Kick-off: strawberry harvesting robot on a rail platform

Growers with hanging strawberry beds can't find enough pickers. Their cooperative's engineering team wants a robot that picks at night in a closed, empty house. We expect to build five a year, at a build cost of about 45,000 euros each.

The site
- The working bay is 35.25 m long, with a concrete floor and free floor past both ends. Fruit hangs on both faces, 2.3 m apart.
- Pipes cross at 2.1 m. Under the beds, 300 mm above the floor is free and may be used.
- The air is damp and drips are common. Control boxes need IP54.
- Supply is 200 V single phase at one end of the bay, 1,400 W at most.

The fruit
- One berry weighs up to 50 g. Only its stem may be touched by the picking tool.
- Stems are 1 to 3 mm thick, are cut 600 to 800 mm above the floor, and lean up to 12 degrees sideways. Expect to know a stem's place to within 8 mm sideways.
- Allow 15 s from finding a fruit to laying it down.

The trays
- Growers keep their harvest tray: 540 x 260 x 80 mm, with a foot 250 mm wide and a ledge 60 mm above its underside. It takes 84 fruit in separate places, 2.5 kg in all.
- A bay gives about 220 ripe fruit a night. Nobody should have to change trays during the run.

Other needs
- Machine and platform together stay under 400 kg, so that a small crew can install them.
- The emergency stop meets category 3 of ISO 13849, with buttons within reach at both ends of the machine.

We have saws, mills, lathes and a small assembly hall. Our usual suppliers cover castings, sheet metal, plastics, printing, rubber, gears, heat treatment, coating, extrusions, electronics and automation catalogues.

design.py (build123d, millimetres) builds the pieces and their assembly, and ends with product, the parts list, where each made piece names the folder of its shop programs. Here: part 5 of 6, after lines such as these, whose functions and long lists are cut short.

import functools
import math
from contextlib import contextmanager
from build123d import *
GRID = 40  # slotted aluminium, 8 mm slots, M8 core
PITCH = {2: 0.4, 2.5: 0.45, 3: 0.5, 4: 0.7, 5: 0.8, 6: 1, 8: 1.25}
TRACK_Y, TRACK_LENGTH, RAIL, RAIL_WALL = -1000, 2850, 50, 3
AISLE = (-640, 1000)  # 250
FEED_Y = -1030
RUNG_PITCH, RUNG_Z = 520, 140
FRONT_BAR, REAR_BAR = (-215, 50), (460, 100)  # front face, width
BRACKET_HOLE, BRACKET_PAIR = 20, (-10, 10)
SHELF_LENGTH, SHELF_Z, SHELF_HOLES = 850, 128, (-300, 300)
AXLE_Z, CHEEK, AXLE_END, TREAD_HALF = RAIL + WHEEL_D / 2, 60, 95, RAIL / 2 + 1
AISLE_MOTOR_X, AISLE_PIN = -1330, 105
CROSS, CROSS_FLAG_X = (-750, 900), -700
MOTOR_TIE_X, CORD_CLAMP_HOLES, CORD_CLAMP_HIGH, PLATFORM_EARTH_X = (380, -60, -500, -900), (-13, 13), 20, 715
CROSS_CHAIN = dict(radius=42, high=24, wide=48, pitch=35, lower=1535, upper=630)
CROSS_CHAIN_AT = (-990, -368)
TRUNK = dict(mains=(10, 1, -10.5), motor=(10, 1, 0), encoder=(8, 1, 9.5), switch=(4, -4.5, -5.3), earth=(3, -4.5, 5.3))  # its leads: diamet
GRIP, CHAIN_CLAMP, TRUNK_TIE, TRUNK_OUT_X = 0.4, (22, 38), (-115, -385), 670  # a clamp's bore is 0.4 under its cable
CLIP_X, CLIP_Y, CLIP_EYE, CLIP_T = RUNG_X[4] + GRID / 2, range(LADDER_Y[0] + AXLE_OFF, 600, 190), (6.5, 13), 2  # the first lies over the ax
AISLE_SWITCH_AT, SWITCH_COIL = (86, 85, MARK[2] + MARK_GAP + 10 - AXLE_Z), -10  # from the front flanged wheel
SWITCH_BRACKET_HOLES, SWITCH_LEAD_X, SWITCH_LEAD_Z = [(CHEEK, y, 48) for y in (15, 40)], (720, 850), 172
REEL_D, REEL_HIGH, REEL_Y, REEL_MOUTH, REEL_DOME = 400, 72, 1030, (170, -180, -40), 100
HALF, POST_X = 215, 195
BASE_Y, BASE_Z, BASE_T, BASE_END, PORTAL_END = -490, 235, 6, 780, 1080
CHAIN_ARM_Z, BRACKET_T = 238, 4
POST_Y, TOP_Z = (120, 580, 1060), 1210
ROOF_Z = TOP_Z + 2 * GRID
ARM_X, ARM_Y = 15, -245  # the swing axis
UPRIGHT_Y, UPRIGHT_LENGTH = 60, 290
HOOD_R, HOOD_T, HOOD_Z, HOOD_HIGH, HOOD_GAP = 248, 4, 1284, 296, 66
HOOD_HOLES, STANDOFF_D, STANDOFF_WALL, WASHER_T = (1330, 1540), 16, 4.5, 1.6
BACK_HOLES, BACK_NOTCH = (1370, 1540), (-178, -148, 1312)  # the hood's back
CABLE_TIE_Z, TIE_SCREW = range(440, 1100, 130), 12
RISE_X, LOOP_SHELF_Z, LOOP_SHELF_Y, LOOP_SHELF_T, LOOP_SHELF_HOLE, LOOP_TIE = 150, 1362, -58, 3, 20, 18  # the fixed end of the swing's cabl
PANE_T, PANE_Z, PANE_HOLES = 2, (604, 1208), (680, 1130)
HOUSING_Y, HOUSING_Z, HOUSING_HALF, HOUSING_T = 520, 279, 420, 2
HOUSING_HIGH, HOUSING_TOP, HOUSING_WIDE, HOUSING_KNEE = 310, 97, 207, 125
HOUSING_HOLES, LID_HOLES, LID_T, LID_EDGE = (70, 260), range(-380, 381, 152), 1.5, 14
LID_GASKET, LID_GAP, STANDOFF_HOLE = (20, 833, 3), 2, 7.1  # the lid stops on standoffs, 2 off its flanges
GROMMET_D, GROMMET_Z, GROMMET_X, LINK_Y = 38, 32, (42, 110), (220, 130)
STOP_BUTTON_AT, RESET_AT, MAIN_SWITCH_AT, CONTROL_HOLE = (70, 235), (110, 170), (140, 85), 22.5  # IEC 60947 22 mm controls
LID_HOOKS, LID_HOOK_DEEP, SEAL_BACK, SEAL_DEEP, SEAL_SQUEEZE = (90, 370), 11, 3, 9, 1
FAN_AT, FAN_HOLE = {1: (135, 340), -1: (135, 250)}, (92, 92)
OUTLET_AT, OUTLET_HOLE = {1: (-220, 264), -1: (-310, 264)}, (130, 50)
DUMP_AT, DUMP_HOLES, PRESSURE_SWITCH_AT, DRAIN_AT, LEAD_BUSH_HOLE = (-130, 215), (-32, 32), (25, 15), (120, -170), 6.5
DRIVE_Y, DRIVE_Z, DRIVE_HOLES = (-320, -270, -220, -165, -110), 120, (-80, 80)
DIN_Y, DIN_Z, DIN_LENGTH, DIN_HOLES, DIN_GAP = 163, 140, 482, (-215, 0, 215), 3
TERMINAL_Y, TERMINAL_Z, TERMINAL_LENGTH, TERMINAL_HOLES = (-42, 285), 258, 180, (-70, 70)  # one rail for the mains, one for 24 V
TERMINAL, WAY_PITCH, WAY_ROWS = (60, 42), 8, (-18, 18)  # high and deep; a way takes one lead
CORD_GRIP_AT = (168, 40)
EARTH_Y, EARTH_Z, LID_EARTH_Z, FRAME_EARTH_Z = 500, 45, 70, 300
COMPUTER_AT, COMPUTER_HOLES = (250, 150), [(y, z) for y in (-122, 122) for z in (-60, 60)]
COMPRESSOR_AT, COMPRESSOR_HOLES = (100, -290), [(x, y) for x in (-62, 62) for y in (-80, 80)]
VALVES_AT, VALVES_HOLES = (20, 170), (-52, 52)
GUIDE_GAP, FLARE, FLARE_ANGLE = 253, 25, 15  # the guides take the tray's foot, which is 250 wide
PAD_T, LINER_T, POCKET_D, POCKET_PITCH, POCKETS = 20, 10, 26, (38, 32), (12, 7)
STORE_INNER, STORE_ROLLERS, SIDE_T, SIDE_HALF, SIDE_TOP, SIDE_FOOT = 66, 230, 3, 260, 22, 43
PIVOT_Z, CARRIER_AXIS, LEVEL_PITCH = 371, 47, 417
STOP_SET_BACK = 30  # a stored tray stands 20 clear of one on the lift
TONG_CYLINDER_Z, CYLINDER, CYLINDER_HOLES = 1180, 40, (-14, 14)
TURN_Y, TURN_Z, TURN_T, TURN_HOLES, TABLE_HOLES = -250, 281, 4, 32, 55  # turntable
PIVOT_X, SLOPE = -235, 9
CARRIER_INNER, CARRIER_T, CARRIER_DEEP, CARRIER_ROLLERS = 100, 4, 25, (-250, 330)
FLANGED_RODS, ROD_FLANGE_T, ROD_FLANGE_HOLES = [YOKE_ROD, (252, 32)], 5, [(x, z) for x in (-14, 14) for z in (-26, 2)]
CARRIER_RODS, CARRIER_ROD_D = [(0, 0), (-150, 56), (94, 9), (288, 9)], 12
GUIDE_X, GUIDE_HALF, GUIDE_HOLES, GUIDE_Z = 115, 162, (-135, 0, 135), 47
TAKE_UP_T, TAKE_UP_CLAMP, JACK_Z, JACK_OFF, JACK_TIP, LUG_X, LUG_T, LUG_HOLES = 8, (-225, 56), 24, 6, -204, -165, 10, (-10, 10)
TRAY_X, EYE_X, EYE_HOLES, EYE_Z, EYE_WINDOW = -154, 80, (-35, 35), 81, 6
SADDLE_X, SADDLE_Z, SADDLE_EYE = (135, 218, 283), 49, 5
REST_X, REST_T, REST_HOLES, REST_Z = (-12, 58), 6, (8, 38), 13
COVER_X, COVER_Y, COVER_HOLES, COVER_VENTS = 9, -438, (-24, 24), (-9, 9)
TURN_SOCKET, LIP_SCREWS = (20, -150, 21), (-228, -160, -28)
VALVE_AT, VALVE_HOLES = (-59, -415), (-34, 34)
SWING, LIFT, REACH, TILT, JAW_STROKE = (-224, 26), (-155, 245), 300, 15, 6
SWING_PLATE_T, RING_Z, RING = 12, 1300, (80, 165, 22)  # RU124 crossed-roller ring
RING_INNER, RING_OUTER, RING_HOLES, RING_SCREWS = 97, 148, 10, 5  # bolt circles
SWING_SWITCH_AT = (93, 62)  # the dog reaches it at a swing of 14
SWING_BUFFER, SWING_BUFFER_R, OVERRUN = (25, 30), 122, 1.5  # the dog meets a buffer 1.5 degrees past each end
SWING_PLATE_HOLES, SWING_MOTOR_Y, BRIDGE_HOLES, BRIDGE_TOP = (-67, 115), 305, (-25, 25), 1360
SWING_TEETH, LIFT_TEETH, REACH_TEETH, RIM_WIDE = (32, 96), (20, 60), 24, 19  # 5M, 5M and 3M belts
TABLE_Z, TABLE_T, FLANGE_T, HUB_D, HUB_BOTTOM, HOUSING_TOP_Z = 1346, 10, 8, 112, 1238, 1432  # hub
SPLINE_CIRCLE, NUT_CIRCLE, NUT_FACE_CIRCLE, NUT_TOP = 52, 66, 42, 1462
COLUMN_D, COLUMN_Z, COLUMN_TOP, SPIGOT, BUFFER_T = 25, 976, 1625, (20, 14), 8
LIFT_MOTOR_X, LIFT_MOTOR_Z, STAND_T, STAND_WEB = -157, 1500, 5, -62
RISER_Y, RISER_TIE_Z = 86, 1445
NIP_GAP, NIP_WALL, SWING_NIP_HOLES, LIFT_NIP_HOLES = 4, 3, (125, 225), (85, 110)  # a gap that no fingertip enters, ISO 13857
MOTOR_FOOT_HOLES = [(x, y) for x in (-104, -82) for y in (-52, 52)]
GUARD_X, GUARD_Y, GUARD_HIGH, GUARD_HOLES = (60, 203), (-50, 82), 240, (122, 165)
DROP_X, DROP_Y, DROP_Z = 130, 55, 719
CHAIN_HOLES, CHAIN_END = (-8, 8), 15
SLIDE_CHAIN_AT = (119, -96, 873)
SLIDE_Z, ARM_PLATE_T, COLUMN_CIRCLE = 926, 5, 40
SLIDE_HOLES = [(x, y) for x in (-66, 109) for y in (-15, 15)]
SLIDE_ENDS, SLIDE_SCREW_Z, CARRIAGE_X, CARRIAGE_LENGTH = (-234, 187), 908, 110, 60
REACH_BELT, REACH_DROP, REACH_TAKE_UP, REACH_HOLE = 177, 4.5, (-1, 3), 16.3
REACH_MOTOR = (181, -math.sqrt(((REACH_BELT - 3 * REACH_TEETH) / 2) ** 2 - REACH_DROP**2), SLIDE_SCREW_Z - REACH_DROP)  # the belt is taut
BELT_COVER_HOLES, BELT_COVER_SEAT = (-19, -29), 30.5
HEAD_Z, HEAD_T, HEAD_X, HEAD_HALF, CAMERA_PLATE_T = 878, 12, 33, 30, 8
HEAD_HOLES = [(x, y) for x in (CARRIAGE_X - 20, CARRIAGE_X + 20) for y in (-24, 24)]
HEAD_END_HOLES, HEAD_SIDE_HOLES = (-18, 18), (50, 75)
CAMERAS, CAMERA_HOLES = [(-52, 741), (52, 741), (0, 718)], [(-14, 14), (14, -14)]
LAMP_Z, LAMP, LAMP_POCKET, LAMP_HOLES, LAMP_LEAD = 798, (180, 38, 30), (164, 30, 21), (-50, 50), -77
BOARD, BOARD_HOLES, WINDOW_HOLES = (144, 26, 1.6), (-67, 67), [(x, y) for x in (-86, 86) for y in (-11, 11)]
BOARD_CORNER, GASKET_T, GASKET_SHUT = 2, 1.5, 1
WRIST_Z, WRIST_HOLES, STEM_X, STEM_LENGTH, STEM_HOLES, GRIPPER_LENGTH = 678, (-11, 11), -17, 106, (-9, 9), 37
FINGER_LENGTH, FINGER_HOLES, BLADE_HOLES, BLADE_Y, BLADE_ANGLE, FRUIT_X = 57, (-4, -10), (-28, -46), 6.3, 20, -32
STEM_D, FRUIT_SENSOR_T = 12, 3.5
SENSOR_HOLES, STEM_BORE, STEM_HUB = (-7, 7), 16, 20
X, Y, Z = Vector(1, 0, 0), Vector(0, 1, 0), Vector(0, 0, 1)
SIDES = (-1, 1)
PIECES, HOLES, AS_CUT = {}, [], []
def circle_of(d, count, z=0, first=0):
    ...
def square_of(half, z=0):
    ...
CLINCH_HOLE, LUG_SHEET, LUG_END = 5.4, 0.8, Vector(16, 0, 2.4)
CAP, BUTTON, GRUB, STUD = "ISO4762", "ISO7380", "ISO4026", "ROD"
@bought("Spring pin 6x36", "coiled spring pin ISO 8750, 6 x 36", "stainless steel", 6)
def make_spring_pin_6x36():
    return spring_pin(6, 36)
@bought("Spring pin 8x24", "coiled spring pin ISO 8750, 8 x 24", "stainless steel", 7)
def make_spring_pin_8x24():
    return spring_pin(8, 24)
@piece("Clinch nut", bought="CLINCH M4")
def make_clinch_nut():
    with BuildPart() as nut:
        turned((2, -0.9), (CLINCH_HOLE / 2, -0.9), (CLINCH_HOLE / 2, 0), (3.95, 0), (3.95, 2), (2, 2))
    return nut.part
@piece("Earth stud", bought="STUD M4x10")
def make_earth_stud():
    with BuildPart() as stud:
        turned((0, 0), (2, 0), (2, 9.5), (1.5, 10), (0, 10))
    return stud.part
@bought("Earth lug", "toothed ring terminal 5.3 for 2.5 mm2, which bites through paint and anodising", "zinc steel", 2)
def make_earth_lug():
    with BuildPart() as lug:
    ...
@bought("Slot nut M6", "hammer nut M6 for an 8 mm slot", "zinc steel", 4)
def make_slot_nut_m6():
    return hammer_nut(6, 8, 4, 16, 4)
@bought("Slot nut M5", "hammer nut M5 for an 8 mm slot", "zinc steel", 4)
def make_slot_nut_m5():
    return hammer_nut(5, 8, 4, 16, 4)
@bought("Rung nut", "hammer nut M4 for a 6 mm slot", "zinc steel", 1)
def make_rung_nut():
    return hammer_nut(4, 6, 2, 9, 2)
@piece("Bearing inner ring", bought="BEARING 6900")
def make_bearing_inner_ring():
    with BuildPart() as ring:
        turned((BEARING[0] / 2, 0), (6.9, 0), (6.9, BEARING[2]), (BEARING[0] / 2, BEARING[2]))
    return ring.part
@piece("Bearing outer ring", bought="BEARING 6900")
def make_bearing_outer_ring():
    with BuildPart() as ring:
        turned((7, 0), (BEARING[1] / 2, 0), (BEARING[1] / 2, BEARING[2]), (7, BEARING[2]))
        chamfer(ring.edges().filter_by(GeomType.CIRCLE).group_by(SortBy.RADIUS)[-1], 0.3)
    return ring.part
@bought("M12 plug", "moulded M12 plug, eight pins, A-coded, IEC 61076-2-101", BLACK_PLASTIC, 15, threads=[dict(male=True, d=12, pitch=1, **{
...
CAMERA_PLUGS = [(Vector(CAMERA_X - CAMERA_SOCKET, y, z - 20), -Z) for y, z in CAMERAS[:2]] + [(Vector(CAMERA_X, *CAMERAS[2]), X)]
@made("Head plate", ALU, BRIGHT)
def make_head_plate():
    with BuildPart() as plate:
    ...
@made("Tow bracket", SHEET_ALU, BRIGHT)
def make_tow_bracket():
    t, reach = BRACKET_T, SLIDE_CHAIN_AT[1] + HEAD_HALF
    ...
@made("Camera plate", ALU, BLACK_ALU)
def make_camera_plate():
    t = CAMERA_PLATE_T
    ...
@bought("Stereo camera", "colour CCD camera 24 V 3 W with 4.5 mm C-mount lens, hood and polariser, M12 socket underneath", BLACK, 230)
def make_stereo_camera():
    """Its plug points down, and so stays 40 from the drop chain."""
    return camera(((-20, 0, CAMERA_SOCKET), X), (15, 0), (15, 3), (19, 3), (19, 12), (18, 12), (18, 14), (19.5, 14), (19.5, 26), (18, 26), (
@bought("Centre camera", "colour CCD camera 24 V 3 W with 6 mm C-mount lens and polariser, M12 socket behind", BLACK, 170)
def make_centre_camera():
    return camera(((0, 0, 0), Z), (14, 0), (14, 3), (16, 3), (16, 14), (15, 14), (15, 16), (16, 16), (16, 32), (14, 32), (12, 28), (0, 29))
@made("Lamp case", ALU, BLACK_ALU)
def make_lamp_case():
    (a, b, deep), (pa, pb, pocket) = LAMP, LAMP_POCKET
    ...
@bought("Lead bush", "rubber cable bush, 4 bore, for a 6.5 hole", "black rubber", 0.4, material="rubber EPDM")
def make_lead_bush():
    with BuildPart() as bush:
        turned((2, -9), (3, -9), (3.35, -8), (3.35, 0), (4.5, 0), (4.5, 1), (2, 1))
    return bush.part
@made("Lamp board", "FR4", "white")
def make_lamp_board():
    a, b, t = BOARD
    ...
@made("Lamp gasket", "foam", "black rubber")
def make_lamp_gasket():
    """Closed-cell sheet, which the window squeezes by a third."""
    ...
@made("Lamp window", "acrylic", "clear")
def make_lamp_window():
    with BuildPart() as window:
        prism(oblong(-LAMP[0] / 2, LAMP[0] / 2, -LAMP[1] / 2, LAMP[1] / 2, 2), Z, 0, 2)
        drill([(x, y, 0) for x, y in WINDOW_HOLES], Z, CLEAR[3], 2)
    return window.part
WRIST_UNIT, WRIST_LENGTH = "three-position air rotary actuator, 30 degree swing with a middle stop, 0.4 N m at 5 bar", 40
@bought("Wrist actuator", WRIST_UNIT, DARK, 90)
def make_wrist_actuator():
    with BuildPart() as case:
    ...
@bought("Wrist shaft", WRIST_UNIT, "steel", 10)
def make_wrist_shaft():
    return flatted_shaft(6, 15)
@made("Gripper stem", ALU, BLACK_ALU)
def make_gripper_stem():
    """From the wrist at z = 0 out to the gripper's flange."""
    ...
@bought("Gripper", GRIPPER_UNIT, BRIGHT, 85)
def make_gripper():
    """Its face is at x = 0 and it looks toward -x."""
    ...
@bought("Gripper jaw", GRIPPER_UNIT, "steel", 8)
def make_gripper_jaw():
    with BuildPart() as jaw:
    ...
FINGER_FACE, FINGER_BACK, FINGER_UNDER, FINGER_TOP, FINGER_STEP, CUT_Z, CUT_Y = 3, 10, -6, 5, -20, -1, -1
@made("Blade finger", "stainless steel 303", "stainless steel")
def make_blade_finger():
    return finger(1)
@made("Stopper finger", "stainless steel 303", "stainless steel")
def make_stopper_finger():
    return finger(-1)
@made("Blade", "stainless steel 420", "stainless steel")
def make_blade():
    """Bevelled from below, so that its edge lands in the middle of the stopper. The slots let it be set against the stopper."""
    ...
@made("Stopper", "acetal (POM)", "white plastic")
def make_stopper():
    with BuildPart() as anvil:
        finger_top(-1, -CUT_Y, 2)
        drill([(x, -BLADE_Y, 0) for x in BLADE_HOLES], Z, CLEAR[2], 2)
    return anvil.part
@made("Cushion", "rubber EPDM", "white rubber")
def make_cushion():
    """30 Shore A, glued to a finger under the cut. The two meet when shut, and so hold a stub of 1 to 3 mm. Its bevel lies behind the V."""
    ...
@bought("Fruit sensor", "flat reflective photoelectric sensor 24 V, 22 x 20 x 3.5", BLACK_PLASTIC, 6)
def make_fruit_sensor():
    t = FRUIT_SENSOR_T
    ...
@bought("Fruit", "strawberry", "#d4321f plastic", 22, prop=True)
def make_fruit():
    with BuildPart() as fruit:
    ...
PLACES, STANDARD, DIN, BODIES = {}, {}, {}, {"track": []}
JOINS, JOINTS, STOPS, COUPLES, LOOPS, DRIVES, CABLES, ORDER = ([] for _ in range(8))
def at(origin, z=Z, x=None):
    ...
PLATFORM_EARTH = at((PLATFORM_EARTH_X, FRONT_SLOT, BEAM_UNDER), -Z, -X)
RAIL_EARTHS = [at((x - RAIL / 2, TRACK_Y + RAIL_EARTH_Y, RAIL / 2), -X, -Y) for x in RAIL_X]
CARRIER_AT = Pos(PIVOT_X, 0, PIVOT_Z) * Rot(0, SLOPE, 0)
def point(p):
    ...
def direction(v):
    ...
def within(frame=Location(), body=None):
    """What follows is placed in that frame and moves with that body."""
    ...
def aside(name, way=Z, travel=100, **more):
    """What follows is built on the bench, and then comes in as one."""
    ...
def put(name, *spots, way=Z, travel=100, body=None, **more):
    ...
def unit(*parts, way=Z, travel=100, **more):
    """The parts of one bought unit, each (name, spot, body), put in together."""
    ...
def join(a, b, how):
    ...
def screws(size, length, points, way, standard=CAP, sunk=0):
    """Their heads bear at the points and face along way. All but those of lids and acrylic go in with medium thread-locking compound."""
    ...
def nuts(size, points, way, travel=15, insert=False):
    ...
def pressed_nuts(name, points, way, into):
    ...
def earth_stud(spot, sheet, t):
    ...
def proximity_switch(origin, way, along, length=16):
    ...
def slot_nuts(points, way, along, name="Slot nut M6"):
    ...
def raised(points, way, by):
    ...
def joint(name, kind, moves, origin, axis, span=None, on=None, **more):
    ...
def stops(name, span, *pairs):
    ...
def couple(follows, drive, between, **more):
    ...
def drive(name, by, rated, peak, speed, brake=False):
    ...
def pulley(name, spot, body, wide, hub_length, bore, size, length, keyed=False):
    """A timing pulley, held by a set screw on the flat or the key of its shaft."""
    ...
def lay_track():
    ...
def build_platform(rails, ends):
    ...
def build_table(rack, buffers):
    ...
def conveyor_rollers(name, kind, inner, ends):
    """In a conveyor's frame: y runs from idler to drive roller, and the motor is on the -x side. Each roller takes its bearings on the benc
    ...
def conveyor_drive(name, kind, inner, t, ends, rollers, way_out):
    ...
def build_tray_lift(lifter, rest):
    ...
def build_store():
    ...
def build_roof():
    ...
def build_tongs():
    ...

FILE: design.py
def build_carrier():
    centre = Vector(0, TURN_Y, BASE_Z)
    motor = unit(("Turntable base", centre), ("Turntable", centre, "turntable"))
    screws(5, 16, [centre + p for p in square_of(TABLE_HOLES, 10)], Z, sunk=40)
    joint("carrier turn", "hinge", "turntable", centre, Z, (0, 180))
    drive("carrier turn", motor, 8, 12, 30)
    put("M12 plug", at(centre + TURN_SOCKET, X), way=X, travel=30)
    put("Turntable cover", (COVER_X, COVER_Y, BASE_Z))
    screws(4, 6, [(COVER_X + x, COVER_Y - 10, BASE_Z + LID_T) for x in COVER_HOLES], Z, BUTTON)
    put("Level valve", (*VALVE_AT, BASE_Z))
    screws(4, 12, [(VALVE_AT[0], VALVE_AT[1] + y, BASE_Z + 6) for y in VALVE_HOLES], Z)
    with within(Pos(0, TURN_Y, 0), "turntable"):
        frame = put("Turn frame", (0, 0, TURN_Z))
        screws(5, 12, square_of(TURN_HOLES, TURN_Z + TURN_T), Z, BUTTON)
        put("Rest plate", (0, 2 - CARRIER_INNER, TURN_Z), way=-Y, travel=20)
        screws(4, 10, [(x, 2 - CARRIER_INNER - REST_T, TURN_Z + REST_Z) for x in REST_HOLES], -Y, BUTTON)
        screws(4, 6, [(x, 2 - CARRIER_INNER, TURN_Z + REST_Z) for x in LIP_SCREWS], -Y, BUTTON)
        for side in SIDES:
            join(put("Plain bush", at((PIVOT_X, side * (CARRIER_INNER - 2), PIVOT_Z), Y * side), way=Y * side, travel=20), frame, "press")
        foot = (LEVEL_X, 0, TURN_Z + TURN_T)
        cylinder = unit(("Level cylinder", foot), ("Level rod", foot, "level rod"), ("Level cylinder switch", foot))[:2]
        screws(4, 50, [Vector(foot) + (d, d, LEVEL_SEAT) for d in CYLINDER_HOLES], Z, sunk=50)
        joint("carrier level", "slide", "level rod", foot, Z, (0, LEVEL_STROKE))
        stops("carrier level", (0, LEVEL_STROKE), cylinder, cylinder)
        drive("carrier level", cylinder, 190, 245, 60)
        joint("carrier slope", "hinge", "carrier", (PIVOT_X, 0, PIVOT_Z), -Y, (0, SLOPE))
        LOOPS.append({"between": ["level rod", "carrier"], "type": "slot", "at": point(YOKE_AT), "axis": [0, 1, 0], "along": [1, 0, 0]})
        with within(CARRIER_AT, "carrier"):
            lengthwise = Pos(0, 0, CARRIER_AXIS) * Rot(0, 0, -90)
            put("Carrier rod", *[at((x, -CARRIER_INNER, z), Y) for x, z in FLANGED_RODS + CARRIER_RODS], way=-Y, travel=220)
            for side, name in zip(SIDES, ("Carrier plain side", "Carrier motor side")):
                out, face = Y * side, side * CARRIER_OUT
                with aside(name, out, 30):
                    put(name, (0, min(face, side * CARRIER_INNER), 0))
                    put("Rod flange", *[at((x, side * CARRIER_INNER, z), -out, X * side) for x, z in FLANGED_RODS], way=-out, travel=20)
                    screws(4, 10, [(x + a, face, z + b) for x, z in FLANGED_RODS for a, b in ROD_FLANGE_HOLES], out, BUTTON)
                screws(6, 12, [(x, face, z) for x, z in CARRIER_RODS], out, BUTTON)
                if side < 0:
                    with within(lengthwise):
                        rollers = conveyor_rollers("carrier belts", "Carrier", CARRIER_INNER, CARRIER_ROLLERS)
                    screws(5, 12, [(CARRIER_ROLLERS[1], face, CARRIER_AXIS)], out)
                put("Take-up plate", (0, min(face, face + side * TAKE_UP_T), 0), way=out, travel=30)
                screws(5, 20, [(CARRIER_ROLLERS[0], face + side * TAKE_UP_T, CARRIER_AXIS)], out)
                clamp = Vector(TAKE_UP_CLAMP[0], face + side * TAKE_UP_T, TAKE_UP_CLAMP[1])
                put("Take-up washer", at(clamp, out), way=out, travel=20)
                screws(4, 14, [clamp + out * WASHER_T], out)
                put("Jack lug", at((LUG_X, face, JACK_Z), Z * side), way=out, travel=30)
                screws(4, 20, [(LUG_X, face + side * 15, JACK_Z + z) for z in LUG_HOLES], out)
                screws(6, 70, [(JACK_TIP + 70, face + side * JACK_OFF, JACK_Z)], X, STUD)
                nuts(6, [(LUG_X + LUG_T / 2, face + side * JACK_OFF, JACK_Z)], X, 40)
                put("Tray guide", at((GUIDE_X, face, 0), Z, X * -side), way=out, travel=50)
                screws(4, 8, [(GUIDE_X + x, face + side * SIDE_T, GUIDE_Z) for x in GUIDE_HOLES], out, BUTTON, sunk=30)
            for saddle, host in zip(put("Tie saddle", *SADDLES, way=-Y, travel=40), ("Tray guide-1", "Tray guide-1", "Carrier plain side-1")):
                join(saddle, host, "glue")
            eye = Vector(GUIDE_X + EYE_X, -GUIDE_GAP / 2 - SIDE_T, EYE_Z)
            put("Tray sensor", eye, way=-Y, travel=30)
            screws(3, 16, [eye + (x, -13, 0) for x in EYE_HOLES], -Y)
            with within(lengthwise):
                belts = conveyor_drive("carrier belts", "Carrier", CARRIER_INNER, CARRIER_T, CARRIER_ROLLERS, rollers, Z * 100)
            with aside("tray", -Y, path=[direction((0, 0, 20)), [0, -400, 0]]):
                tray = put("Tray", (TRAY_X, 0, TRAY_Z))
                pad = put("Tray pad", (TRAY_X, 0, TRAY_Z + 2.5))
                join(pad, tray, "rests")
                join(put("Tray liner", (TRAY_X, 0, TRAY_Z + 2.5 + PAD_T)), pad, "glue")
            for belt in belts:
                join(tray, belt, "rests")


def build_housings():
    t, lid_seats = HOUSING_T, ((TOP_NUTS, Z), (LIP_NUTS, X))
    for side, name in zip(SIDES, ("Left housing", "Right housing")):
        holes = [(side * HALF, y, HOUSING_Z + z) for y in POST_Y[:2] for z in HOUSING_HOLES]
        slot_nuts(holes, X * side, Z)
        with within(at((side * HALF, HOUSING_Y, HOUSING_Z), Z, X * side)):
            with aside(name, X, 200):
                box = put(name, Location())
                for points, way in ((WALL_NUTS[side], -X), *[(FLOOR_NUTS, -Z)] * (side < 0)):
                    pressed_nuts("Clinch nut", points, way, box)
                for points, out in lid_seats:
                    for stop in put("Lid standoff", *[at(p, out) for p in points], way=-out, travel=10):
                        join(stop, box, "press")
                    join(put("Lid gasket", at(Vector(points[0][0], 0, points[0][2]) + out * t, out), way=out, travel=20), box, "glue")
                earth_stud(at((0, side * (EARTH_Y - HOUSING_Y), EARTH_Z), X), box, t)
                inlets = [((0, side * y, GROMMET_Z), X) for y in LINK_Y] + [((x, -HOUSING_HALF, GROMMET_Z), Y) for x in GROMMET_X if side > 0]
                for spot, way in inlets:
                    join(put("Grommet", at(spot, way), way=-way, travel=20), box, "snap")
                if side < 0:
                    join(put("Lead bush", (*DRAIN_AT, t), travel=20), box, "press")
                join(put("Filter fan", (*FAN_AT[side], 0), way=-Z, travel=60), box, "snap")
                join(put("Outlet filter", at((0, *OUTLET_AT[side]), X, Y), way=-X, travel=30), box, "snap")
                for end in SIDES:
                    join(put("Lid seal", (0, end * (HOUSING_HALF - t / 2), 0), way=(X + Z).normalized(), travel=30), box, "clamp")
                (fill_right if side > 0 else fill_left)(t)
                controls = [("Stop button", "Stop contacts", STOP_BUTTON_AT)] + [("Reset button", "Reset contacts", RESET_AT), ("Main switch handle", "Main switch", MAIN_SWITCH_AT)] * (side > 0)
                for head, contacts, (x, z) in controls:
                    out = Y * side
                    put(head, at((x, side * HOUSING_HALF, z), out), way=out, travel=30)
                    put(contacts, at((x, side * (HOUSING_HALF - t), z), out), way=-out, travel=20)
            screws(6, 10, [(t, side * (y - HOUSING_Y), z) for y in POST_Y[:2] for z in HOUSING_HOLES], X, BUTTON)
            with aside(f"{name} lid", path=[direction(Z * (LID_HOOK_DEEP + 1)), direction(X * 250)]):
                earth_stud(at((HOUSING_WIDE + LID_T, 0, LID_EARTH_Z), -X), put("Housing lid", Location()), LID_T)
            for points, out in lid_seats:
                put("Lid screw", *[at(p, out) for p in raised(points, out, t + LID_GAP + LID_T)], way=out, travel=16)

def clip_on(rail, end, along, **devices):
    """Fills a rail from one end, and notes each device's place and size for its leads."""
    for key, name in devices.items():
        box = PIECES[name][0]().bounding_box()
        end += along * (DIN_GAP + box.size.Y)
        spot = end - along * box.max.Y
        join(put(name, spot, way=X, travel=220), rail, "snap")
        DIN[key] = Vector(point(spot)), box.max


def fill_right(t):
    put("Servo drive", *[(t, y, DRIVE_Z) for y in DRIVE_Y[:3]], way=X, travel=220)
    put("Travel drive", *[(t, y, DRIVE_Z) for y in DRIVE_Y[3:]], way=X, travel=220)
    screws(4, 8, [(t + 3, y, DRIVE_Z + z) for y in DRIVE_Y for z in DRIVE_HOLES], X, BUTTON)
    rail = put("DIN rail", (t, DIN_Y, DIN_Z), way=X, travel=220)
    mains_rail, signal_rail = put("Terminal rail", *[(t, y, TERMINAL_Z) for y in TERMINAL_Y], way=X, travel=220)
    screws(4, 6, raised(RAIL_NUTS, X, t + 1), X, BUTTON)
    clip_on(rail, Vector(t, DIN_Y - DIN_LENGTH / 2, DIN_Z), Y, breaker="Leakage breaker", first="Contactor", second="Contactor", relay="Safety relay",
            supply="Power supply", fuses="Fuse block", controller="Controller", trays="Tray driver")
    clip_on(mains_rail, Vector(t, TERMINAL_Y[0] + TERMINAL_LENGTH / 2, TERMINAL_Z), -Y, mains="Mains terminal", earth="Earth terminal")
    clip_on(signal_rail, Vector(t, TERMINAL_Y[1] - TERMINAL_LENGTH / 2, TERMINAL_Z), Y, low="Low-voltage terminal", sensors="Sensor terminal")
    put("Cord clamp", (*CORD_GRIP_AT, t + CORD_CLAMP_HIGH))
    screws(5, 30, raised(CORD_GRIP_SCREWS, Z, t + CORD_CLAMP_HIGH), Z)
    nuts(5, CORD_GRIP_SCREWS, -Z, insert=True)


def fill_left(t):
    put("Vision computer", (t, *COMPUTER_AT), way=X, travel=220)
    screws(4, 8, [(t + 3, COMPUTER_AT[0] + y, COMPUTER_AT[1] + z) for y, z in COMPUTER_HOLES], X, BUTTON)
    put("Valve block", (t, *VALVES_AT), way=X, travel=220)
    screws(4, 25, [(t + 20, VALVES_AT[0] + y, VALVES_AT[1]) for y in VALVES_HOLES], X)
    put("Dump valve", (t, *DUMP_AT), way=X, travel=220)
    screws(4, 8, [(t + 3, DUMP_AT[0], DUMP_AT[1] + z) for z in DUMP_HOLES], X)
    put("Compressor", (*COMPRESSOR_AT, t), path=[direction((0, 0, 28)), direction((220, 0, 0))])
    screws(4, 8, [(COMPRESSOR_AT[0] + x, COMPRESSOR_AT[1] + y, t + 4) for x, y in COMPRESSOR_HOLES], Z, sunk=HOUSING_HIGH)


def build_swing():
    plate_holes = [(s * JIB_HALF, y, ROOF_Z) for s in SIDES for y in SWING_PLATE_HOLES]
    bridge_holes = [(s * JIB_HALF, SWING_MOTOR_Y + y, ROOF_Z) for s in SIDES for y in BRIDGE_HOLES]
    slot_nuts(plate_holes + bridge_holes, Z, Y)
    put("Swing plate", (0, 0, SWING_PLATE_TOP))
    screws(6, 20, raised(plate_holes, Z, SWING_PLATE_T), Z)
    unit(("Swing ring outer", (0, 0, RING_Z)), ("Swing ring inner", (0, 0, RING_Z), "swing"))
    screws(5, 25, circle_of(RING_OUTER, RING_SCREWS, RING_Z + 16, 90), Z)
    proximity_switch((*SWING_SWITCH_AT, SWING_PLATE_TOP), Z, Y)
    put("Swing buffer", *raised(SWING_BUFFERS, Z, SWING_PLATE_TOP))
    screws(8, 40, raised(SWING_BUFFERS, Z, SWING_PLATE_TOP + SWING_BUFFER[1]), Z, BUTTON)
    wheel = put("Swing pulley", (0, 0, RING_TOP + 2), body="swing")
    put("Swing nip guard", at((0, 0, SWING_PLATE_TOP), Z, Y))
    screws(4, 35, [(0, y, RING_TOP + 2 + NIP_WALL) for y in SWING_NIP_HOLES], Z, sunk=16)
    with aside("swing drive"):
        put("Servo bridge", (0, SWING_MOTOR_Y, SWING_PLATE_TOP))
        seat = (0, SWING_MOTOR_Y, BRIDGE_TOP)
        motor = unit(("Swing servo", at(seat, Z, -Y)), ("Swing servo shaft", at(seat, Z, Y), "swing rotor"))
        screws(5, 12, [p + Y * SWING_MOTOR_Y for p in circle_of(70, 4, BRIDGE_TOP + 6, 45)], Z)
        small = pulley("Swing motor pulley", at((0, SWING_MOTOR_Y, RING_TOP + 2), Z, Y), "swing rotor", RIM_WIDE, 10, 14, 5, 8, keyed=True)
    screws(6, 25, raised(bridge_holes, Z, SWING_PLATE_T + STAND_T), Z)
    belt = put("Swing belt", at((0, 0, RING_TOP + 4), Z, Y), in_place="wound")
    joint("swing", "hinge", "swing", (0, 0, RING_Z), Z, SWING)
    joint("swing rotor", "hinge", "swing rotor", seat, Z)
    couple("swing rotor", "swing", (small, wheel), belt=belt)
    drive("swing", motor, 20, 57, 180, True)


def build_lift():
    with aside("swing table"):
        put("Swing table", (0, 0, TABLE_Z))
        put("Chain hanger", (DROP_IN[0], DROP_Y, TABLE_Z), way=-Z)
        screws(4, 12, [(DROP_IN[0] - HANGER_FOOT, DROP_Y + y, TABLE_Z - BRACKET_T) for y in HANGER_PAIR], -Z, BUTTON)
        put("Swing dog", Pos(0, 0, TABLE_Z) * DOG_AT, way=-Z)
        screws(6, 20, raised(DOG_SCREWS, Z, TABLE_TOP), Z)
    with aside("swing hub", Z, 200):
        put("Swing hub", (0, 0, TABLE_TOP))
        put("Spline nut", (0, 0, HUB_BOTTOM), way=-Z)
        screws(4, 12, circle_of(SPLINE_CIRCLE, 4, HUB_BOTTOM - 4, 45), -Z)
    put("Nut housing", (0, 0, TABLE_TOP + FLANGE_T))
    screws(5, 60, circle_of(RING_INNER, RING_SCREWS, TABLE_TOP + 2 * FLANGE_T), Z)
    seat = (0, 0, HOUSING_TOP_Z)
    _, nut, column = unit(("Ball nut bearing", seat), ("Ball nut", seat, "ball nut"), ("Column", (0, 0, COLUMN_Z), "column"), travel=550)
    screws(4, 16, circle_of(NUT_CIRCLE, 6, HOUSING_TOP_Z + 7), Z)
    with within(body="ball nut"):
        wheel = put("Nut pulley", (0, 0, NUT_TOP), travel=200)
        screws(4, 16, circle_of(NUT_FACE_CIRCLE, 4, NUT_TOP + 8, 45), Z)
    with within(body="column"):
        upper = put("Lift buffer", (0, 0, COLUMN_TOP - BUFFER_T), travel=20)
        lower = put("Lift buffer", (0, 0, COLUMN_Z), way=-Z, travel=40)
        put("Column cap", (0, 0, COLUMN_TOP))
        screws(8, 16, [(0, 0, COLUMN_TOP + 4)], Z, BUTTON)
    for washer in (upper, lower):
        join(washer, column, "press")
    with aside("lift drive", Z, 250):
        put("Lift motor stand", (0, 0, TABLE_TOP))
        put("Lift nip guard", at((0, 0, LIFT_MOTOR_Z - STAND_T), -Z, -X), way=-X, travel=180)
        screws(4, 30, [(-x, 0, LIFT_MOTOR_Z) for x in LIFT_NIP_HOLES], Z)
        nuts(4, [(-x, 0, NUT_TOP + 19 - NIP_WALL) for x in LIFT_NIP_HOLES], -Z, 25)
        saddle = Vector(STAND_WEB - STAND_T / 2, RISER_Y, RISER_TIE_Z)
        put("Cable tie", at(saddle, Z, -Y), way=-X, travel=20)
        screws(5, 8, [saddle + (-3, 0, TIE_SCREW)], -X, BUTTON)
        seat = (LIFT_MOTOR_X, 0, LIFT_MOTOR_Z)
        motor = unit(("Lift servo", at(seat, Z, -X)), ("Lift servo shaft", at(seat, Z, -X), "lift rotor"))
        screws(5, 12, [p + X * LIFT_MOTOR_X for p in circle_of(70, 4, LIFT_MOTOR_Z + 6, 45)], Z)
        small = pulley("Lift motor pulley", at((LIFT_MOTOR_X, 0, NUT_TOP), Z, -X), "lift rotor", RIM_WIDE, 9, 14, 4, 6)
    screws(5, 12, [(x, y, TABLE_TOP + STAND_T) for x, y in MOTOR_FOOT_HOLES], Z)
    belt = put("Lift belt", at((0, 0, NUT_TOP + 2), Z, -X), in_place="wound")
    put("Cable guard", (0, 0, TABLE_TOP), travel=300)
    screws(4, 10, [(x, y + 13 * s, TABLE_TOP + 2) for x in GUARD_HOLES for y, s in zip(GUARD_Y, SIDES)], Z, BUTTON)
    joint("lift", "slide", "column", (0, 0, COLUMN_Z), Z, LIFT)
    joint("ball nut", "hinge", "ball nut", (0, 0, NUT_TOP), Z)
    joint("lift rotor", "hinge", "lift rotor", seat, Z)
    stops("lift", LIFT, (upper, nut), (lower, "Spline nut-1"))
    couple("ball nut", "lift", (nut, column), ratio=-360 / 25, unit=True)
    couple("lift rotor", "ball nut", (small, wheel), belt=belt)
    drive("lift", motor, 430, 1250, 400, True)


def build_reach():
    x, y, z = REACH_MOTOR
    under = ARM_BRACKET_TOP - 4
    put("Column key", (0, 0, COLUMN_Z), way=X, travel=20)
    with aside("arm bracket", -Z, 40):
        put("Arm bracket", (0, 0, ARM_PLATE_TOP))
        put("Column flange", (0, 0, ARM_BRACKET_TOP))
        screws(5, 25, circle_of(COLUMN_CIRCLE, 4, COLUMN_Z, 45), Z)
        nuts(5, circle_of(COLUMN_CIRCLE, 4, under, 45), -Z, insert=True)
    put("Column cap", (0, 0, under - 4), way=-Z, travel=30)
    screws(8, 25, [(0, 0, under - 4)], -Z)
    with aside("arm", -Z, 40):
        _, ends, screw, carriage = unit(("Slide rail", (0, 0, SLIDE_Z)), ("Slide ends", (0, 0, SLIDE_Z)), ("Slide screw", (0, 0, SLIDE_SCREW_Z), "slide screw"), ("Slide carriage", (CARRIAGE_X, 0, SLIDE_Z), "head"))
        motor = unit(("Reach servo", at(REACH_MOTOR, -X, -Y)), ("Reach servo shaft", at(REACH_MOTOR, -X), "reach rotor"), way=-X, travel=40)
        screws(4, 14, [(x - 4, y + s * REACH_HOLE, z + s * REACH_HOLE) for s in SIDES], -X)
        nuts(4, [(SLIDE_ENDS[1], y + s * REACH_HOLE, z + s * REACH_HOLE) for s in SIDES], X)
        face = SLIDE_ENDS[1] + 19
        wheels = [pulley("Reach pulley", at((face, b, c), -X), body, 12, 6, 8, 3, 5) for b, c, body in ((y, z, "reach rotor"), (0, SLIDE_SCREW_Z, "slide screw"))]
        belt = put("Reach belt", at((face - 1.5, 0, SLIDE_SCREW_Z), -X, REACH_CENTRES.normalized()), in_place="wound")
        put("Belt cover", (SLIDE_ENDS[1], 0, SLIDE_Z), way=X, travel=40)
        screws(3, 35, [(SLIDE_ENDS[1] + BELT_COVER_SEAT, b, SLIDE_Z - 21) for b in BELT_COVER_HOLES], X)
        with aside("arm plate"):
            put("Arm plate", (0, 0, SLIDE_Z))
            put("Chain hanger", at((DROP_IN[1], DROP_Y, SLIDE_Z), Z, -X), way=-Z)
            screws(4, 10, [(DROP_IN[1] + HANGER_FOOT, DROP_Y + b, SLIDE_Z - BRACKET_T) for b in HANGER_PAIR], -Z, BUTTON)
    screws(4, 16, [(a, b, ARM_PLATE_TOP + 4) for a, b in SLIDE_HOLES], Z)
    with within(body="swing"):
        put("Drop chain", at((DROP_X, DROP_Y, DROP_Z), -X), in_place="threaded")
        screws(4, 8, [(DROP_IN[0] + 3, DROP_Y + b, TABLE_Z - HANGER_DROP) for b in CHAIN_HOLES], X, BUTTON)
    screws(4, 8, [(DROP_IN[1] - 3, DROP_Y + b, SLIDE_Z - HANGER_DROP) for b in CHAIN_HOLES], -X, BUTTON)
    joint("reach", "slide", "head", (CARRIAGE_X, 0, SLIDE_SCREW_Z), -X, (0, REACH))
    joint("slide screw", "hinge", "slide screw", (0, 0, SLIDE_SCREW_Z), X)
    joint("reach rotor", "hinge", "reach rotor", REACH_MOTOR, X)
    stops("reach", (0, REACH), (carriage, ends), (carriage, ends))
    couple("slide screw", "reach", (screw, carriage), ratio=360 / 10, unit=True)
    couple("reach rotor", "slide screw", wheels, belt=belt)
    drive("reach", motor, 88, 260, 500)


def build_gripper():
    face = Vector(STEM_X - STEM_LENGTH - GRIPPER_LENGTH, 0, WRIST_Z)
    with aside("gripper", -X, 30):
        with within(Pos(face)):
            body, *jaws = unit(("Gripper", Location()), ("Gripper jaw", Location(), "blade finger"), ("Gripper jaw", Rot(180, 0, 0), "stopper finger"))
            put("Fruit sensor", (20, 0, -11), way=-Z)
            screws(3, 10, [(20, y, -11 - FRUIT_SENSOR_T) for y in SENSOR_HOLES], -Z, BUTTON)
            for side, jaw, name, top, thick in ((1, jaws[0], "Blade finger", "Blade", 1), (-1, jaws[1], "Stopper finger", "Stopper", 2)):
                moves = name.lower()
                with within(body=moves):
                    with aside(moves, Y * side, 20):
                        finger_ = put(name, Location())
                        join(put("Cushion", at((0, 0, (FINGER_UNDER + CUT_Z) / 2), Z * side), way=Y * -side, travel=10), finger_, "glue")
                        put(top, (0, 0, CUT_Z), travel=10)
                        screws(2, 6, [(x, side * BLADE_Y, CUT_Z + thick) for x in BLADE_HOLES], Z)
                    screws(2.5, 8, [(x, side * FINGER_BACK, 0) for x in FINGER_HOLES], Y * side)
                joint(moves, "slide", moves, (0, 0, 0), Y * side, (0, JAW_STROKE))
                stops(moves, (0, JAW_STROKE), (jaw, body), (jaw, body))
                drive(moves, (body, jaw), 34, 39, 60)
            put("Gripper stem", at((STEM_LENGTH + GRIPPER_LENGTH, 0, 0), -X), way=X, travel=20)
            screws(3, 10, [(GRIPPER_LENGTH + 5, y, 0) for y in STEM_HOLES], X)
    screws(3, 4, [(STEM_X - 7, 0, WRIST_Z + 6.5)], Z, GRUB)
    return face + (FRUIT_X, 0, 0)


def build_head():
    with aside("head", -Z, 60):
        put("Head plate", (0, 0, HEAD_MID))
        put("Tow bracket", (TOW_X, -HEAD_HALF, TOW_Z), way=-Y)
        screws(3, 10, [(x, -HEAD_HALF - BRACKET_T, HEAD_MID) for x in HEAD_SIDE_HOLES], -Y, BUTTON)
        put("Camera plate", (CAMERA_X, 0, 0), way=-X)
        screws(5, 16, [(CAMERA_X, y, HEAD_MID) for y in HEAD_END_HOLES], -X, BUTTON)
        with within(at((CAMERA_X, 0, LAMP_Z), -X, Y)):
            floor = LAMP[2] - LAMP_POCKET[2]
            case = put("Lamp case", Location())
            join(put("Lead bush", (LAMP_LEAD, 0, floor)), case, "press")
            screws(4, 16, [(x, 0, -CAMERA_PLATE_T) for x in LAMP_HOLES], -Z)
            put("Lamp board", (0, 0, floor))
            screws(3, 8, [(x, 0, floor + BOARD[2]) for x in BOARD_HOLES], Z, sunk=LAMP_POCKET[2])
            put("Lamp gasket", (0, 0, LAMP[2]))
            put("Lamp window", (0, 0, LAMP[2] + GASKET_SHUT))
            screws(3, 8, [(x, y, LAMP[2] + GASKET_SHUT + 2) for x, y in WINDOW_HOLES], Z, BUTTON)
        put("Stereo camera", *[at((CAMERA_X, y, z), -X) for y, z in CAMERAS[:2]], way=-X)
        put("Centre camera", at((CAMERA_X, *CAMERAS[2]), -X), way=-X)
        screws(3, 12, [(HEAD_X, y + a, z + b) for y, z in CAMERAS for a, b in CAMERA_HOLES], X)
        for mouth, out in CAMERA_PLUGS:
            put("M12 plug", at(mouth, out), way=out, travel=30)
        spot = at((CAMERA_X - WRIST_LENGTH, 0, WRIST_Z), X)
        wrist = unit(("Wrist actuator", spot), ("Wrist shaft", spot, "gripper"), way=-X)
        screws(3, 12, [(HEAD_X, y, WRIST_Z) for y in WRIST_HOLES], X)
        with within(body="gripper"):
            tips = build_gripper()
    screws(4, 20, [(x, y, HEAD_Z - HEAD_T) for x, y in HEAD_HOLES], -Z)
    joint("tilt", "hinge", "gripper", (STEM_X, 0, WRIST_Z), X, (-TILT, TILT))
    drive("tilt", wrist, 0.4, 0.4, 150)
    with within(body="column"):
        put("Slide chain", at(SLIDE_CHAIN_AT, Z, -X), way=-Y)
        screws(4, 8, [(SLIDE_CHAIN_ENDS[1], SLIDE_CHAIN_AT[1] + y, SLIDE_Z - 3) for y in CHAIN_HOLES], -Z, BUTTON)
    screws(4, 8, [(SLIDE_CHAIN_ENDS[0], SLIDE_CHAIN_AT[1] + y, TOW_Z - 3) for y in CHAIN_HOLES], -Z, BUTTON)
    put("Fruit", tips, way=-Z, travel=30, body="gripper")
    return point(tips)


def fit_loop_shelf():
    holes, saddle = [(s * POST_X, UPRIGHT_Y - GRID / 2, LOOP_SHELF_Z + LOOP_SHELF_HOLE) for s in SIDES], Vector(RISE_X, 0, LOOP_SHELF_Z + LOOP_TIE)
    slot_nuts(holes, -Y, Z, "Slot nut M5")
    with aside("loop shelf", -Y, 60):
        put("Loop shelf", (0, 0, LOOP_SHELF_Z))
        put("Cable tie", saddle, way=-Y, travel=40)
        screws(5, 16, [saddle + (0, -3, TIE_SCREW)], -Y, BUTTON)
        nuts(5, [saddle + (0, LOOP_SHELF_T, TIE_SCREW)], Y, insert=True)
    screws(5, 12, raised(holes, -Y, LOOP_SHELF_T), -Y, BUTTON)


def fit_panes():
    ties = [(POST_X, POST_Y[0] - GRID / 2, z) for z in CABLE_TIE_Z] + [(RISE_X, 0, ROOF_Z - GRID / 2 - TIE_SCREW)]
    slot_nuts(raised(ties[:-1], Z, TIE_SCREW), -Y, Z, "Slot nut M5")
    slot_nuts(raised(ties[-1:], Z, TIE_SCREW), -Y, X, "Slot nut M5")
    put("Cable tie", *ties, way=-Y, travel=40)
    screws(5, 10, raised(ties, Z * TIE_SCREW - Y * 3, 1), -Y, BUTTON)
    for side in SIDES:
        holes = [(side * HALF, y, z) for y in POST_Y for z in PANE_HOLES]
        slot_nuts(holes, X * side, Z)
        put("Side pane", (side * (HALF + PANE_T / 2) - PANE_T / 2, 0, 0), way=X * side)
        put("Hood washer", *[at(p, X * side) for p in raised(holes, X * side, PANE_T)], way=X * side, travel=20)
        screws(6, 12, raised(holes, X * side, PANE_T + WASHER_T), X * side, BUTTON)
    left, right = [[(side * HALF, UPRIGHT_Y, z) for z in HOOD_HOLES] for side in SIDES]
    slot_nuts(left, -X, Z)
    slot_nuts(right, X, Z)
    put("Hood", (HOOD_GAP / 2, ARM_Y, HOOD_Z), way=-Y, travel=600)
    put("Hood washer", *[at(p, -X) for p in raised(left, -X, HOOD_T)], way=-X, travel=20)
    screws(6, 16, raised(left, -X, HOOD_T + WASHER_T), -X, BUTTON)
    put("Hood standoff", *[at(p, X) for p in right], way=Y, travel=50)
    put("Hood washer", *[at(p, X) for p in raised(right, X, HOOD_GAP + HOOD_T)], way=X, travel=20)
    screws(6, 80, raised(right, X, HOOD_GAP + HOOD_T + WASHER_T), X)
    holes = [(s * POST_X, UPRIGHT_Y + GRID / 2, z) for s in SIDES for z in BACK_HOLES]
    slot_nuts(holes, Y, Z)
    put("Stop standoff", *[at(p, Y) for p in holes], way=Y, travel=40)
    put("Hood back", (0, BACK_Y, 0), travel=300)
    put("Hood washer", *[at(p, Y) for p in raised(holes, Y, STOP_SET_BACK + HOOD_T)], way=Y, travel=20)
    screws(6, 45, raised(holes, Y, STOP_SET_BACK + HOOD_T + WASHER_T), Y)


def build():
    """Places every copy in the order of assembly. Gives the copies that the floor holds, and the point between the fingers."""
    rails, on_floor, ends = lay_track()
    rack, buffers = build_platform(rails, ends)
    joint("cross", "slide", "frame", (0, 0, ROLLER_Z), X, CROSS, on="platform")
    with within(body="frame"):
        lifter, rest = build_table(rack, buffers)
        build_store()
        build_tray_lift(lifter, rest)
        build_roof()
        build_tongs()
        build_carrier()
        build_housings()
        with within(Pos(ARM_X, ARM_Y, 0)):
            build_swing()
        fit_loop_shelf()
        with within(Pos(ARM_X, ARM_Y, 0), "swing"):
            build_lift()
            with within(body="column"):
                build_reach()
                with within(body="head"):
                    tips = build_head()
        fit_panes()
    lay_cables()
    return rails + on_floor, tips


def copies(name):
    shape = STANDARD[name][0] if name in STANDARD else PIECES[name][0]()
    return [Part(shape.wrapped.Moved(spot.wrapped)) for spot in PLACES[name]]


def parts_list():
    rows = {name: {"bought": standard} for name, (_, standard) in STANDARD.items()}
    for name, (make, facts) in PIECES.items():
        threads = [{"male": False, "d": h["d"], "pitch": h.get("pitch") or PITCH[h["d"]], "from": list(h["at"]), "to": list(h["at"] + h["way"] * h["depth"])} for h in make().holes if h["kind"] == "tap"]
        rows[name] = {**({"threads": threads} if threads else {}), **facts}
    return rows


# ---------------------------------------------------------------- cables and air tubes
GREY_CABLE, DARK_CABLE, BLACK_CABLE, EARTH_WIRE = "#77787c rubber", "#3b3c3e rubber", "black rubber", "#8fb52a rubber"


def course(radius, *items, wide=X, body="frame"):
    """Rounds the corners of a way. A name among them changes the body; a bundle twists until it is wide along a vector among them."""
    corners, twist = [], None
    for item in items:
        if isinstance(item, str):
            body = item
        elif isinstance(item, Vector):
            twist = item
        else:
            corners, twist = corners + [(body, Vector(item), twist)], None
    legs = [b[1] - a[1] for a, b in zip(corners, corners[1:])]
    cuts = [0, *[radius * math.tan(math.radians(a.get_angle(b)) / 2) for a, b in zip(legs, legs[1:])], 0]
    shares = [1, *[min(1, leg.length / max(a + b, 1e-6)) for leg, a, b in zip(legs, cuts, cuts[1:])], 1]
    cuts = [cut * min(pair) for cut, *pair in zip(cuts, shares, shares[1:])]
    stations, before = [], legs[0].normalized()
    for k, leg in enumerate(legs):
        run, ((start_body, start, _), (end_body, end, twist)) = leg.normalized(), corners[k:k + 2]
        wide, before = wide - (before + run) * (wide.dot(run) / (1 + before.dot(run))), run
        stations.append((start_body, start + run * cuts[k], run, wide))
        if twist:
            wide = (twist - run * twist.dot(run)).normalized() * math.copysign(1, twist.dot(wide))
        if leg.length - cuts[k] - cuts[k + 1] > 1:
            stations.append((end_body, end - run * cuts[k + 1], run, wide))
    return stations


def beside(stations, deep, across):
    return [(body, spot + run.cross(wide) * deep + wide * across, run, wide) for body, spot, run, wide in stations]


def cable(d, finish, *items):
    """From terminal to terminal, by corners of its own and by stretches that it shares with a bundle."""
    stations, own = [], []
    for item in items:
        if isinstance(item, list):
            (first_body, first, run, _), (last_body, last, onward, _) = item[0], item[-1]
            stations += (course(3.3 * d, *own, first_body, tuple(first - run * (3.4 * d)), tuple(first))[:-1] if own else []) + item[:-1]
            own = [last_body, tuple(last), tuple(last + onward * (3.4 * d))]
        else:
            own.append(item)
    stations += course(3.3 * d, *own)
    through = [[body, [round(c, 1) for c in spot], [round(c, 3) for c in run]] for body, spot, run, _ in stations]
    CABLES.append({"d": d, "finish": finish, "through": through})


def arm(u, v, z):
    return (ARM_X + u, ARM_Y + v, z)


WALL_X, INLET_Z, (LINK, SECOND_LINK) = HALF + HOUSING_T, HOUSING_Z + GROMMET_Z, [HOUSING_Y + y for y in LINK_Y]
TAKEN = dict(mains=0, earth=0, low=0, sensors=0)  # ways of each terminal block


def terminal(device, side, along=0, out=30, lead=30):
    """The two corners by which a lead leaves a device on a rail, upward or downward."""
    spot, size = DIN[device]
    return [(WALL_X + out, spot.Y + along, spot.Z + side * (size.Z + d)) for d in (0, lead)]


def above(device, along, out, high=80):
    """The two corners by which a lead rises from a device to that height over its rail."""
    return terminal(device, 1, along, out, high - DIN[device][1].Z)


def next_way(terminals, out=70, down=False):
    """The corners by which a lead leaves the next free way of a terminal block. down: it falls in front of the devices."""
    (spot, size), (column, row) = DIN[terminals], divmod(TAKEN[terminals], 2)
    TAKEN[terminals] += 1
    x, y, z = WALL_X + (102 + 6 * row if down else out), spot.Y - size.Y + (column + 1) * WAY_PITCH, spot.Z + WAY_ROWS[row]
    return [(WALL_X + size.X - 1, y, z), (x, y, z), *[(x, y, INLET_Z + 34)] * down]


def sensor_way():
    return next_way("sensors", down=True)


def drive_top(k, out, high):
    """The two corners by which a lead comes down onto the terminals on top of a drive."""
    return [(WALL_X + out, HOUSING_Y + DRIVE_Y[k], HOUSING_Z + DRIVE_Z + 72 + d) for d in (high, 0)]


def socket(k, row, lead=36):
    """The two corners by which a lead leaves the face of a drive."""
    return [(WALL_X + (140 if k < 3 else 125) + d, HOUSING_Y + DRIVE_Y[k], HOUSING_Z + DRIVE_Z - 41 + 40 * row) for d in (0, lead)]


def link(side, k, middle=LINK):
    """The place of a lead in a grommet between a housing and the store, from inside to outside."""
    _, y, z = (Y * (12.5 if k < 14 else 5.5)).rotate(Axis.X, 360 * k / 14 if k < 14 else 60 * k)
    return [(side * x, middle + y, INLET_Z + z) for x in (HALF + 25, HALF - 25)]


def valve(k, port):
    return [(-WALL_X - 30 - 12 * port, HOUSING_Y - VALVES_AT[0] - 33 + 22 * k, HOUSING_Z + VALVES_AT[1] - 40 - d) for d in (0, 75)]


def dumped(side, out):
    """The two corners by which a tube leaves the dump valve: at its inlet, side 1, or at its outlet."""
    return [(-WALL_X - out, HOUSING_Y - DUMP_AT[0] + side * (25 + d), HOUSING_Z + DUMP_AT[1]) for d in (0, 22)]


def behind(control, deep, side=1, aside_by=0):
    """The two corners by which a lead leaves the block behind a control in a housing's rear wall."""
    return [(side * (HALF + control[0] + aside_by), HOUSING_Y + HOUSING_HALF - HOUSING_T - deep - d, HOUSING_Z + control[1]) for d in (0, 40)]


def on_carrier(*points):
    return [tuple((Pos(0, TURN_Y, 0) * CARRIER_AT * Pos(p)).position) for p in points]


def lug(spot):
    """The two corners by which a wire enters an earth lug."""
    return [tuple((spot * Pos(LUG_END + X * d)).position) for d in (14, 0)]

def supply_cables():
    """The mains cable is clamped on the housing's floor, at both ends of the cross chain, along a rung and under the rear beam."""
    (fold, y), r = CROSS_CHAIN_AT, CROSS_CHAIN["radius"]
    low, x = SHELF_Z + CROSS_CHAIN["high"] / 2, HALF + GROMMET_X[1]
    trunk = course(42, (x, 125, INLET_Z), (x, 20, INLET_Z), (135, 20, 345), (40, -70, 254), Y, (TRUNK_TIE[0], -100, 250), X, (TRUNK_TIE[0], -420, 254), (-108, -500, 272), (-50, -540, 228), (-125, -545, 178), (-218, -515, 205),
                   Y, (-292, -432, low + 2 * r), Y, (-338, y, low + 2 * r), (fold + 500, y, low + 2 * r), "platform", (fold - r, y, low + 2 * r), (fold - r, y, low), (CHAIN_ANCHOR_X + 32, y, low), (CHAIN_ANCHOR_X + 92, y, 102),
                   (TRUNK_OUT_X, y + 20, 102), (TRUNK_OUT_X, y + 70, 102), wide=Z)

    def through_chain(name, finish, start, *end):
        d, deep, across = TRUNK[name]
        cable(d, finish, *start, beside(trunk, deep, across), *end)

    clamped, clip_x, clip_z, grip_x = BEAM_UNDER - CORD_CLAMP_HIGH / 2, CLIP_X + CLIP_EYE[0], RUNG_Z + BRACKET_PAIR[0] + CLIP_EYE[1], HALF + CORD_GRIP_AT[0]
    gripped = [(grip_x, HOUSING_Y + CORD_GRIP_AT[1] + d, HOUSING_Z + HOUSING_T + CORD_CLAMP_HIGH / 2) for d in (60, -60)]
    through_chain("mains", DARK_CABLE, (*behind(MAIN_SWITCH_AT, 55, 1, 10), (grip_x, 760, 345), *gripped, (x, 400, INLET_Z - 10)), (TRUNK_OUT_X - 10, -226, 104), (clip_x, -226, clip_z), (clip_x, CLIP_Y[-1] + 45, clip_z),
                  (TROUGH_X, REAR_SLOT - 70, clamped), (TROUGH_X, REAR_SLOT + 85, clamped), (TROUGH_X - 20, REEL_Y - 100, REEL_Z + 24), (TROUGH_X - 60, REEL_Y, REEL_Z + 24), (REEL_X + REEL_DOME / 2, REEL_Y, REEL_Z + 24))
    cable(10, DARK_CABLE, *behind(MAIN_SWITCH_AT, 55, 1, -10), (345, 700, 345), (340, 520, 330), *terminal("breaker", -1, lead=46)[::-1])
    mouth_y, mouth_z = REEL_Y + REEL_MOUTH[1], REEL_Z + REEL_MOUTH[2]
    cable(10, DARK_CABLE, "platform", (TROUGH_X, mouth_y + 18, mouth_z), (TROUGH_X, mouth_y - 50, mouth_z), "track", (TROUGH_X, mouth_y + AISLE[0] - 150, 5), (TROUGH_X, TRACK_Y + 80, 5), (TROUGH_X, TRACK_Y + 10, 16), (TROUGH_X, FEED_Y, 16))
    for k, earth in enumerate(RAIL_EARTHS):
        first, last = lug(earth)
        cable(3, EARTH_WIRE, "track", (TROUGH_X + SIDES[k] * 60, FEED_Y - 40, 12), (TROUGH_X + SIDES[k] * 80, FEED_Y - 40, 12), (TROUGH_X + SIDES[k] * 95, FEED_Y - 30, 2), (first[0], FEED_Y - 10, 2), first, last)
    (switch_x, switch_y, switch_z), bar_y, bracket_x = GUIDED_WHEEL + AISLE_SWITCH_AT, FRONT_BAR[0] - SADDLE_EYE, GUIDED_WHEEL.X + CHEEK + BRACKET_T + SADDLE_EYE
    rise, fall = TRUNK_OUT_X - 5, SWITCH_LEAD_X[1] + 35  # the lead crosses the rail over the wheel, behind the face that meets the end stop
    through_chain("switch", DARK_CABLE, (*sensor_way(), (x - 20, 640, INLET_Z + 20), (x + 7, 420, INLET_Z - 8)), (rise, bar_y, 108), (rise, bar_y, SWITCH_LEAD_Z), (fall, bar_y, SWITCH_LEAD_Z), (fall, bar_y, 138),
                  (bracket_x, switch_y - 5, 138), (bracket_x, switch_y - 5, 70), (switch_x, switch_y + 40, 70), (switch_x, switch_y + 40, switch_z - 5), (switch_x, switch_y + 10, switch_z - 5))
    through_chain("earth", EARTH_WIRE, (*next_way("earth", down=True)[:2], (x - 5, 450, INLET_Z + 5)), *lug(PLATFORM_EARTH))
    motor = (AISLE_MOTOR_X + CHEEK + 58, AXLE_Z + 45)
    for row, (name, along, r) in enumerate((("motor", -60, 37), ("encoder", -10, 30))):
        off = 1.2 * TRUNK[name][2]
        through_chain(name, DARK_CABLE, (*socket(3, row, 40 + 12 * row), (382 + 12 * row, 295, INLET_Z + 12 * row - 8)), (600, -225 - off, 102), *[(along_beam, FRONT_SLOT + 6 - off, 102) for along_beam in (470, -980)],
                      (-1090, -225 - off, 62), (-1110, along, 60), (motor[0], along, 60), (motor[0], along, motor[1] - r))
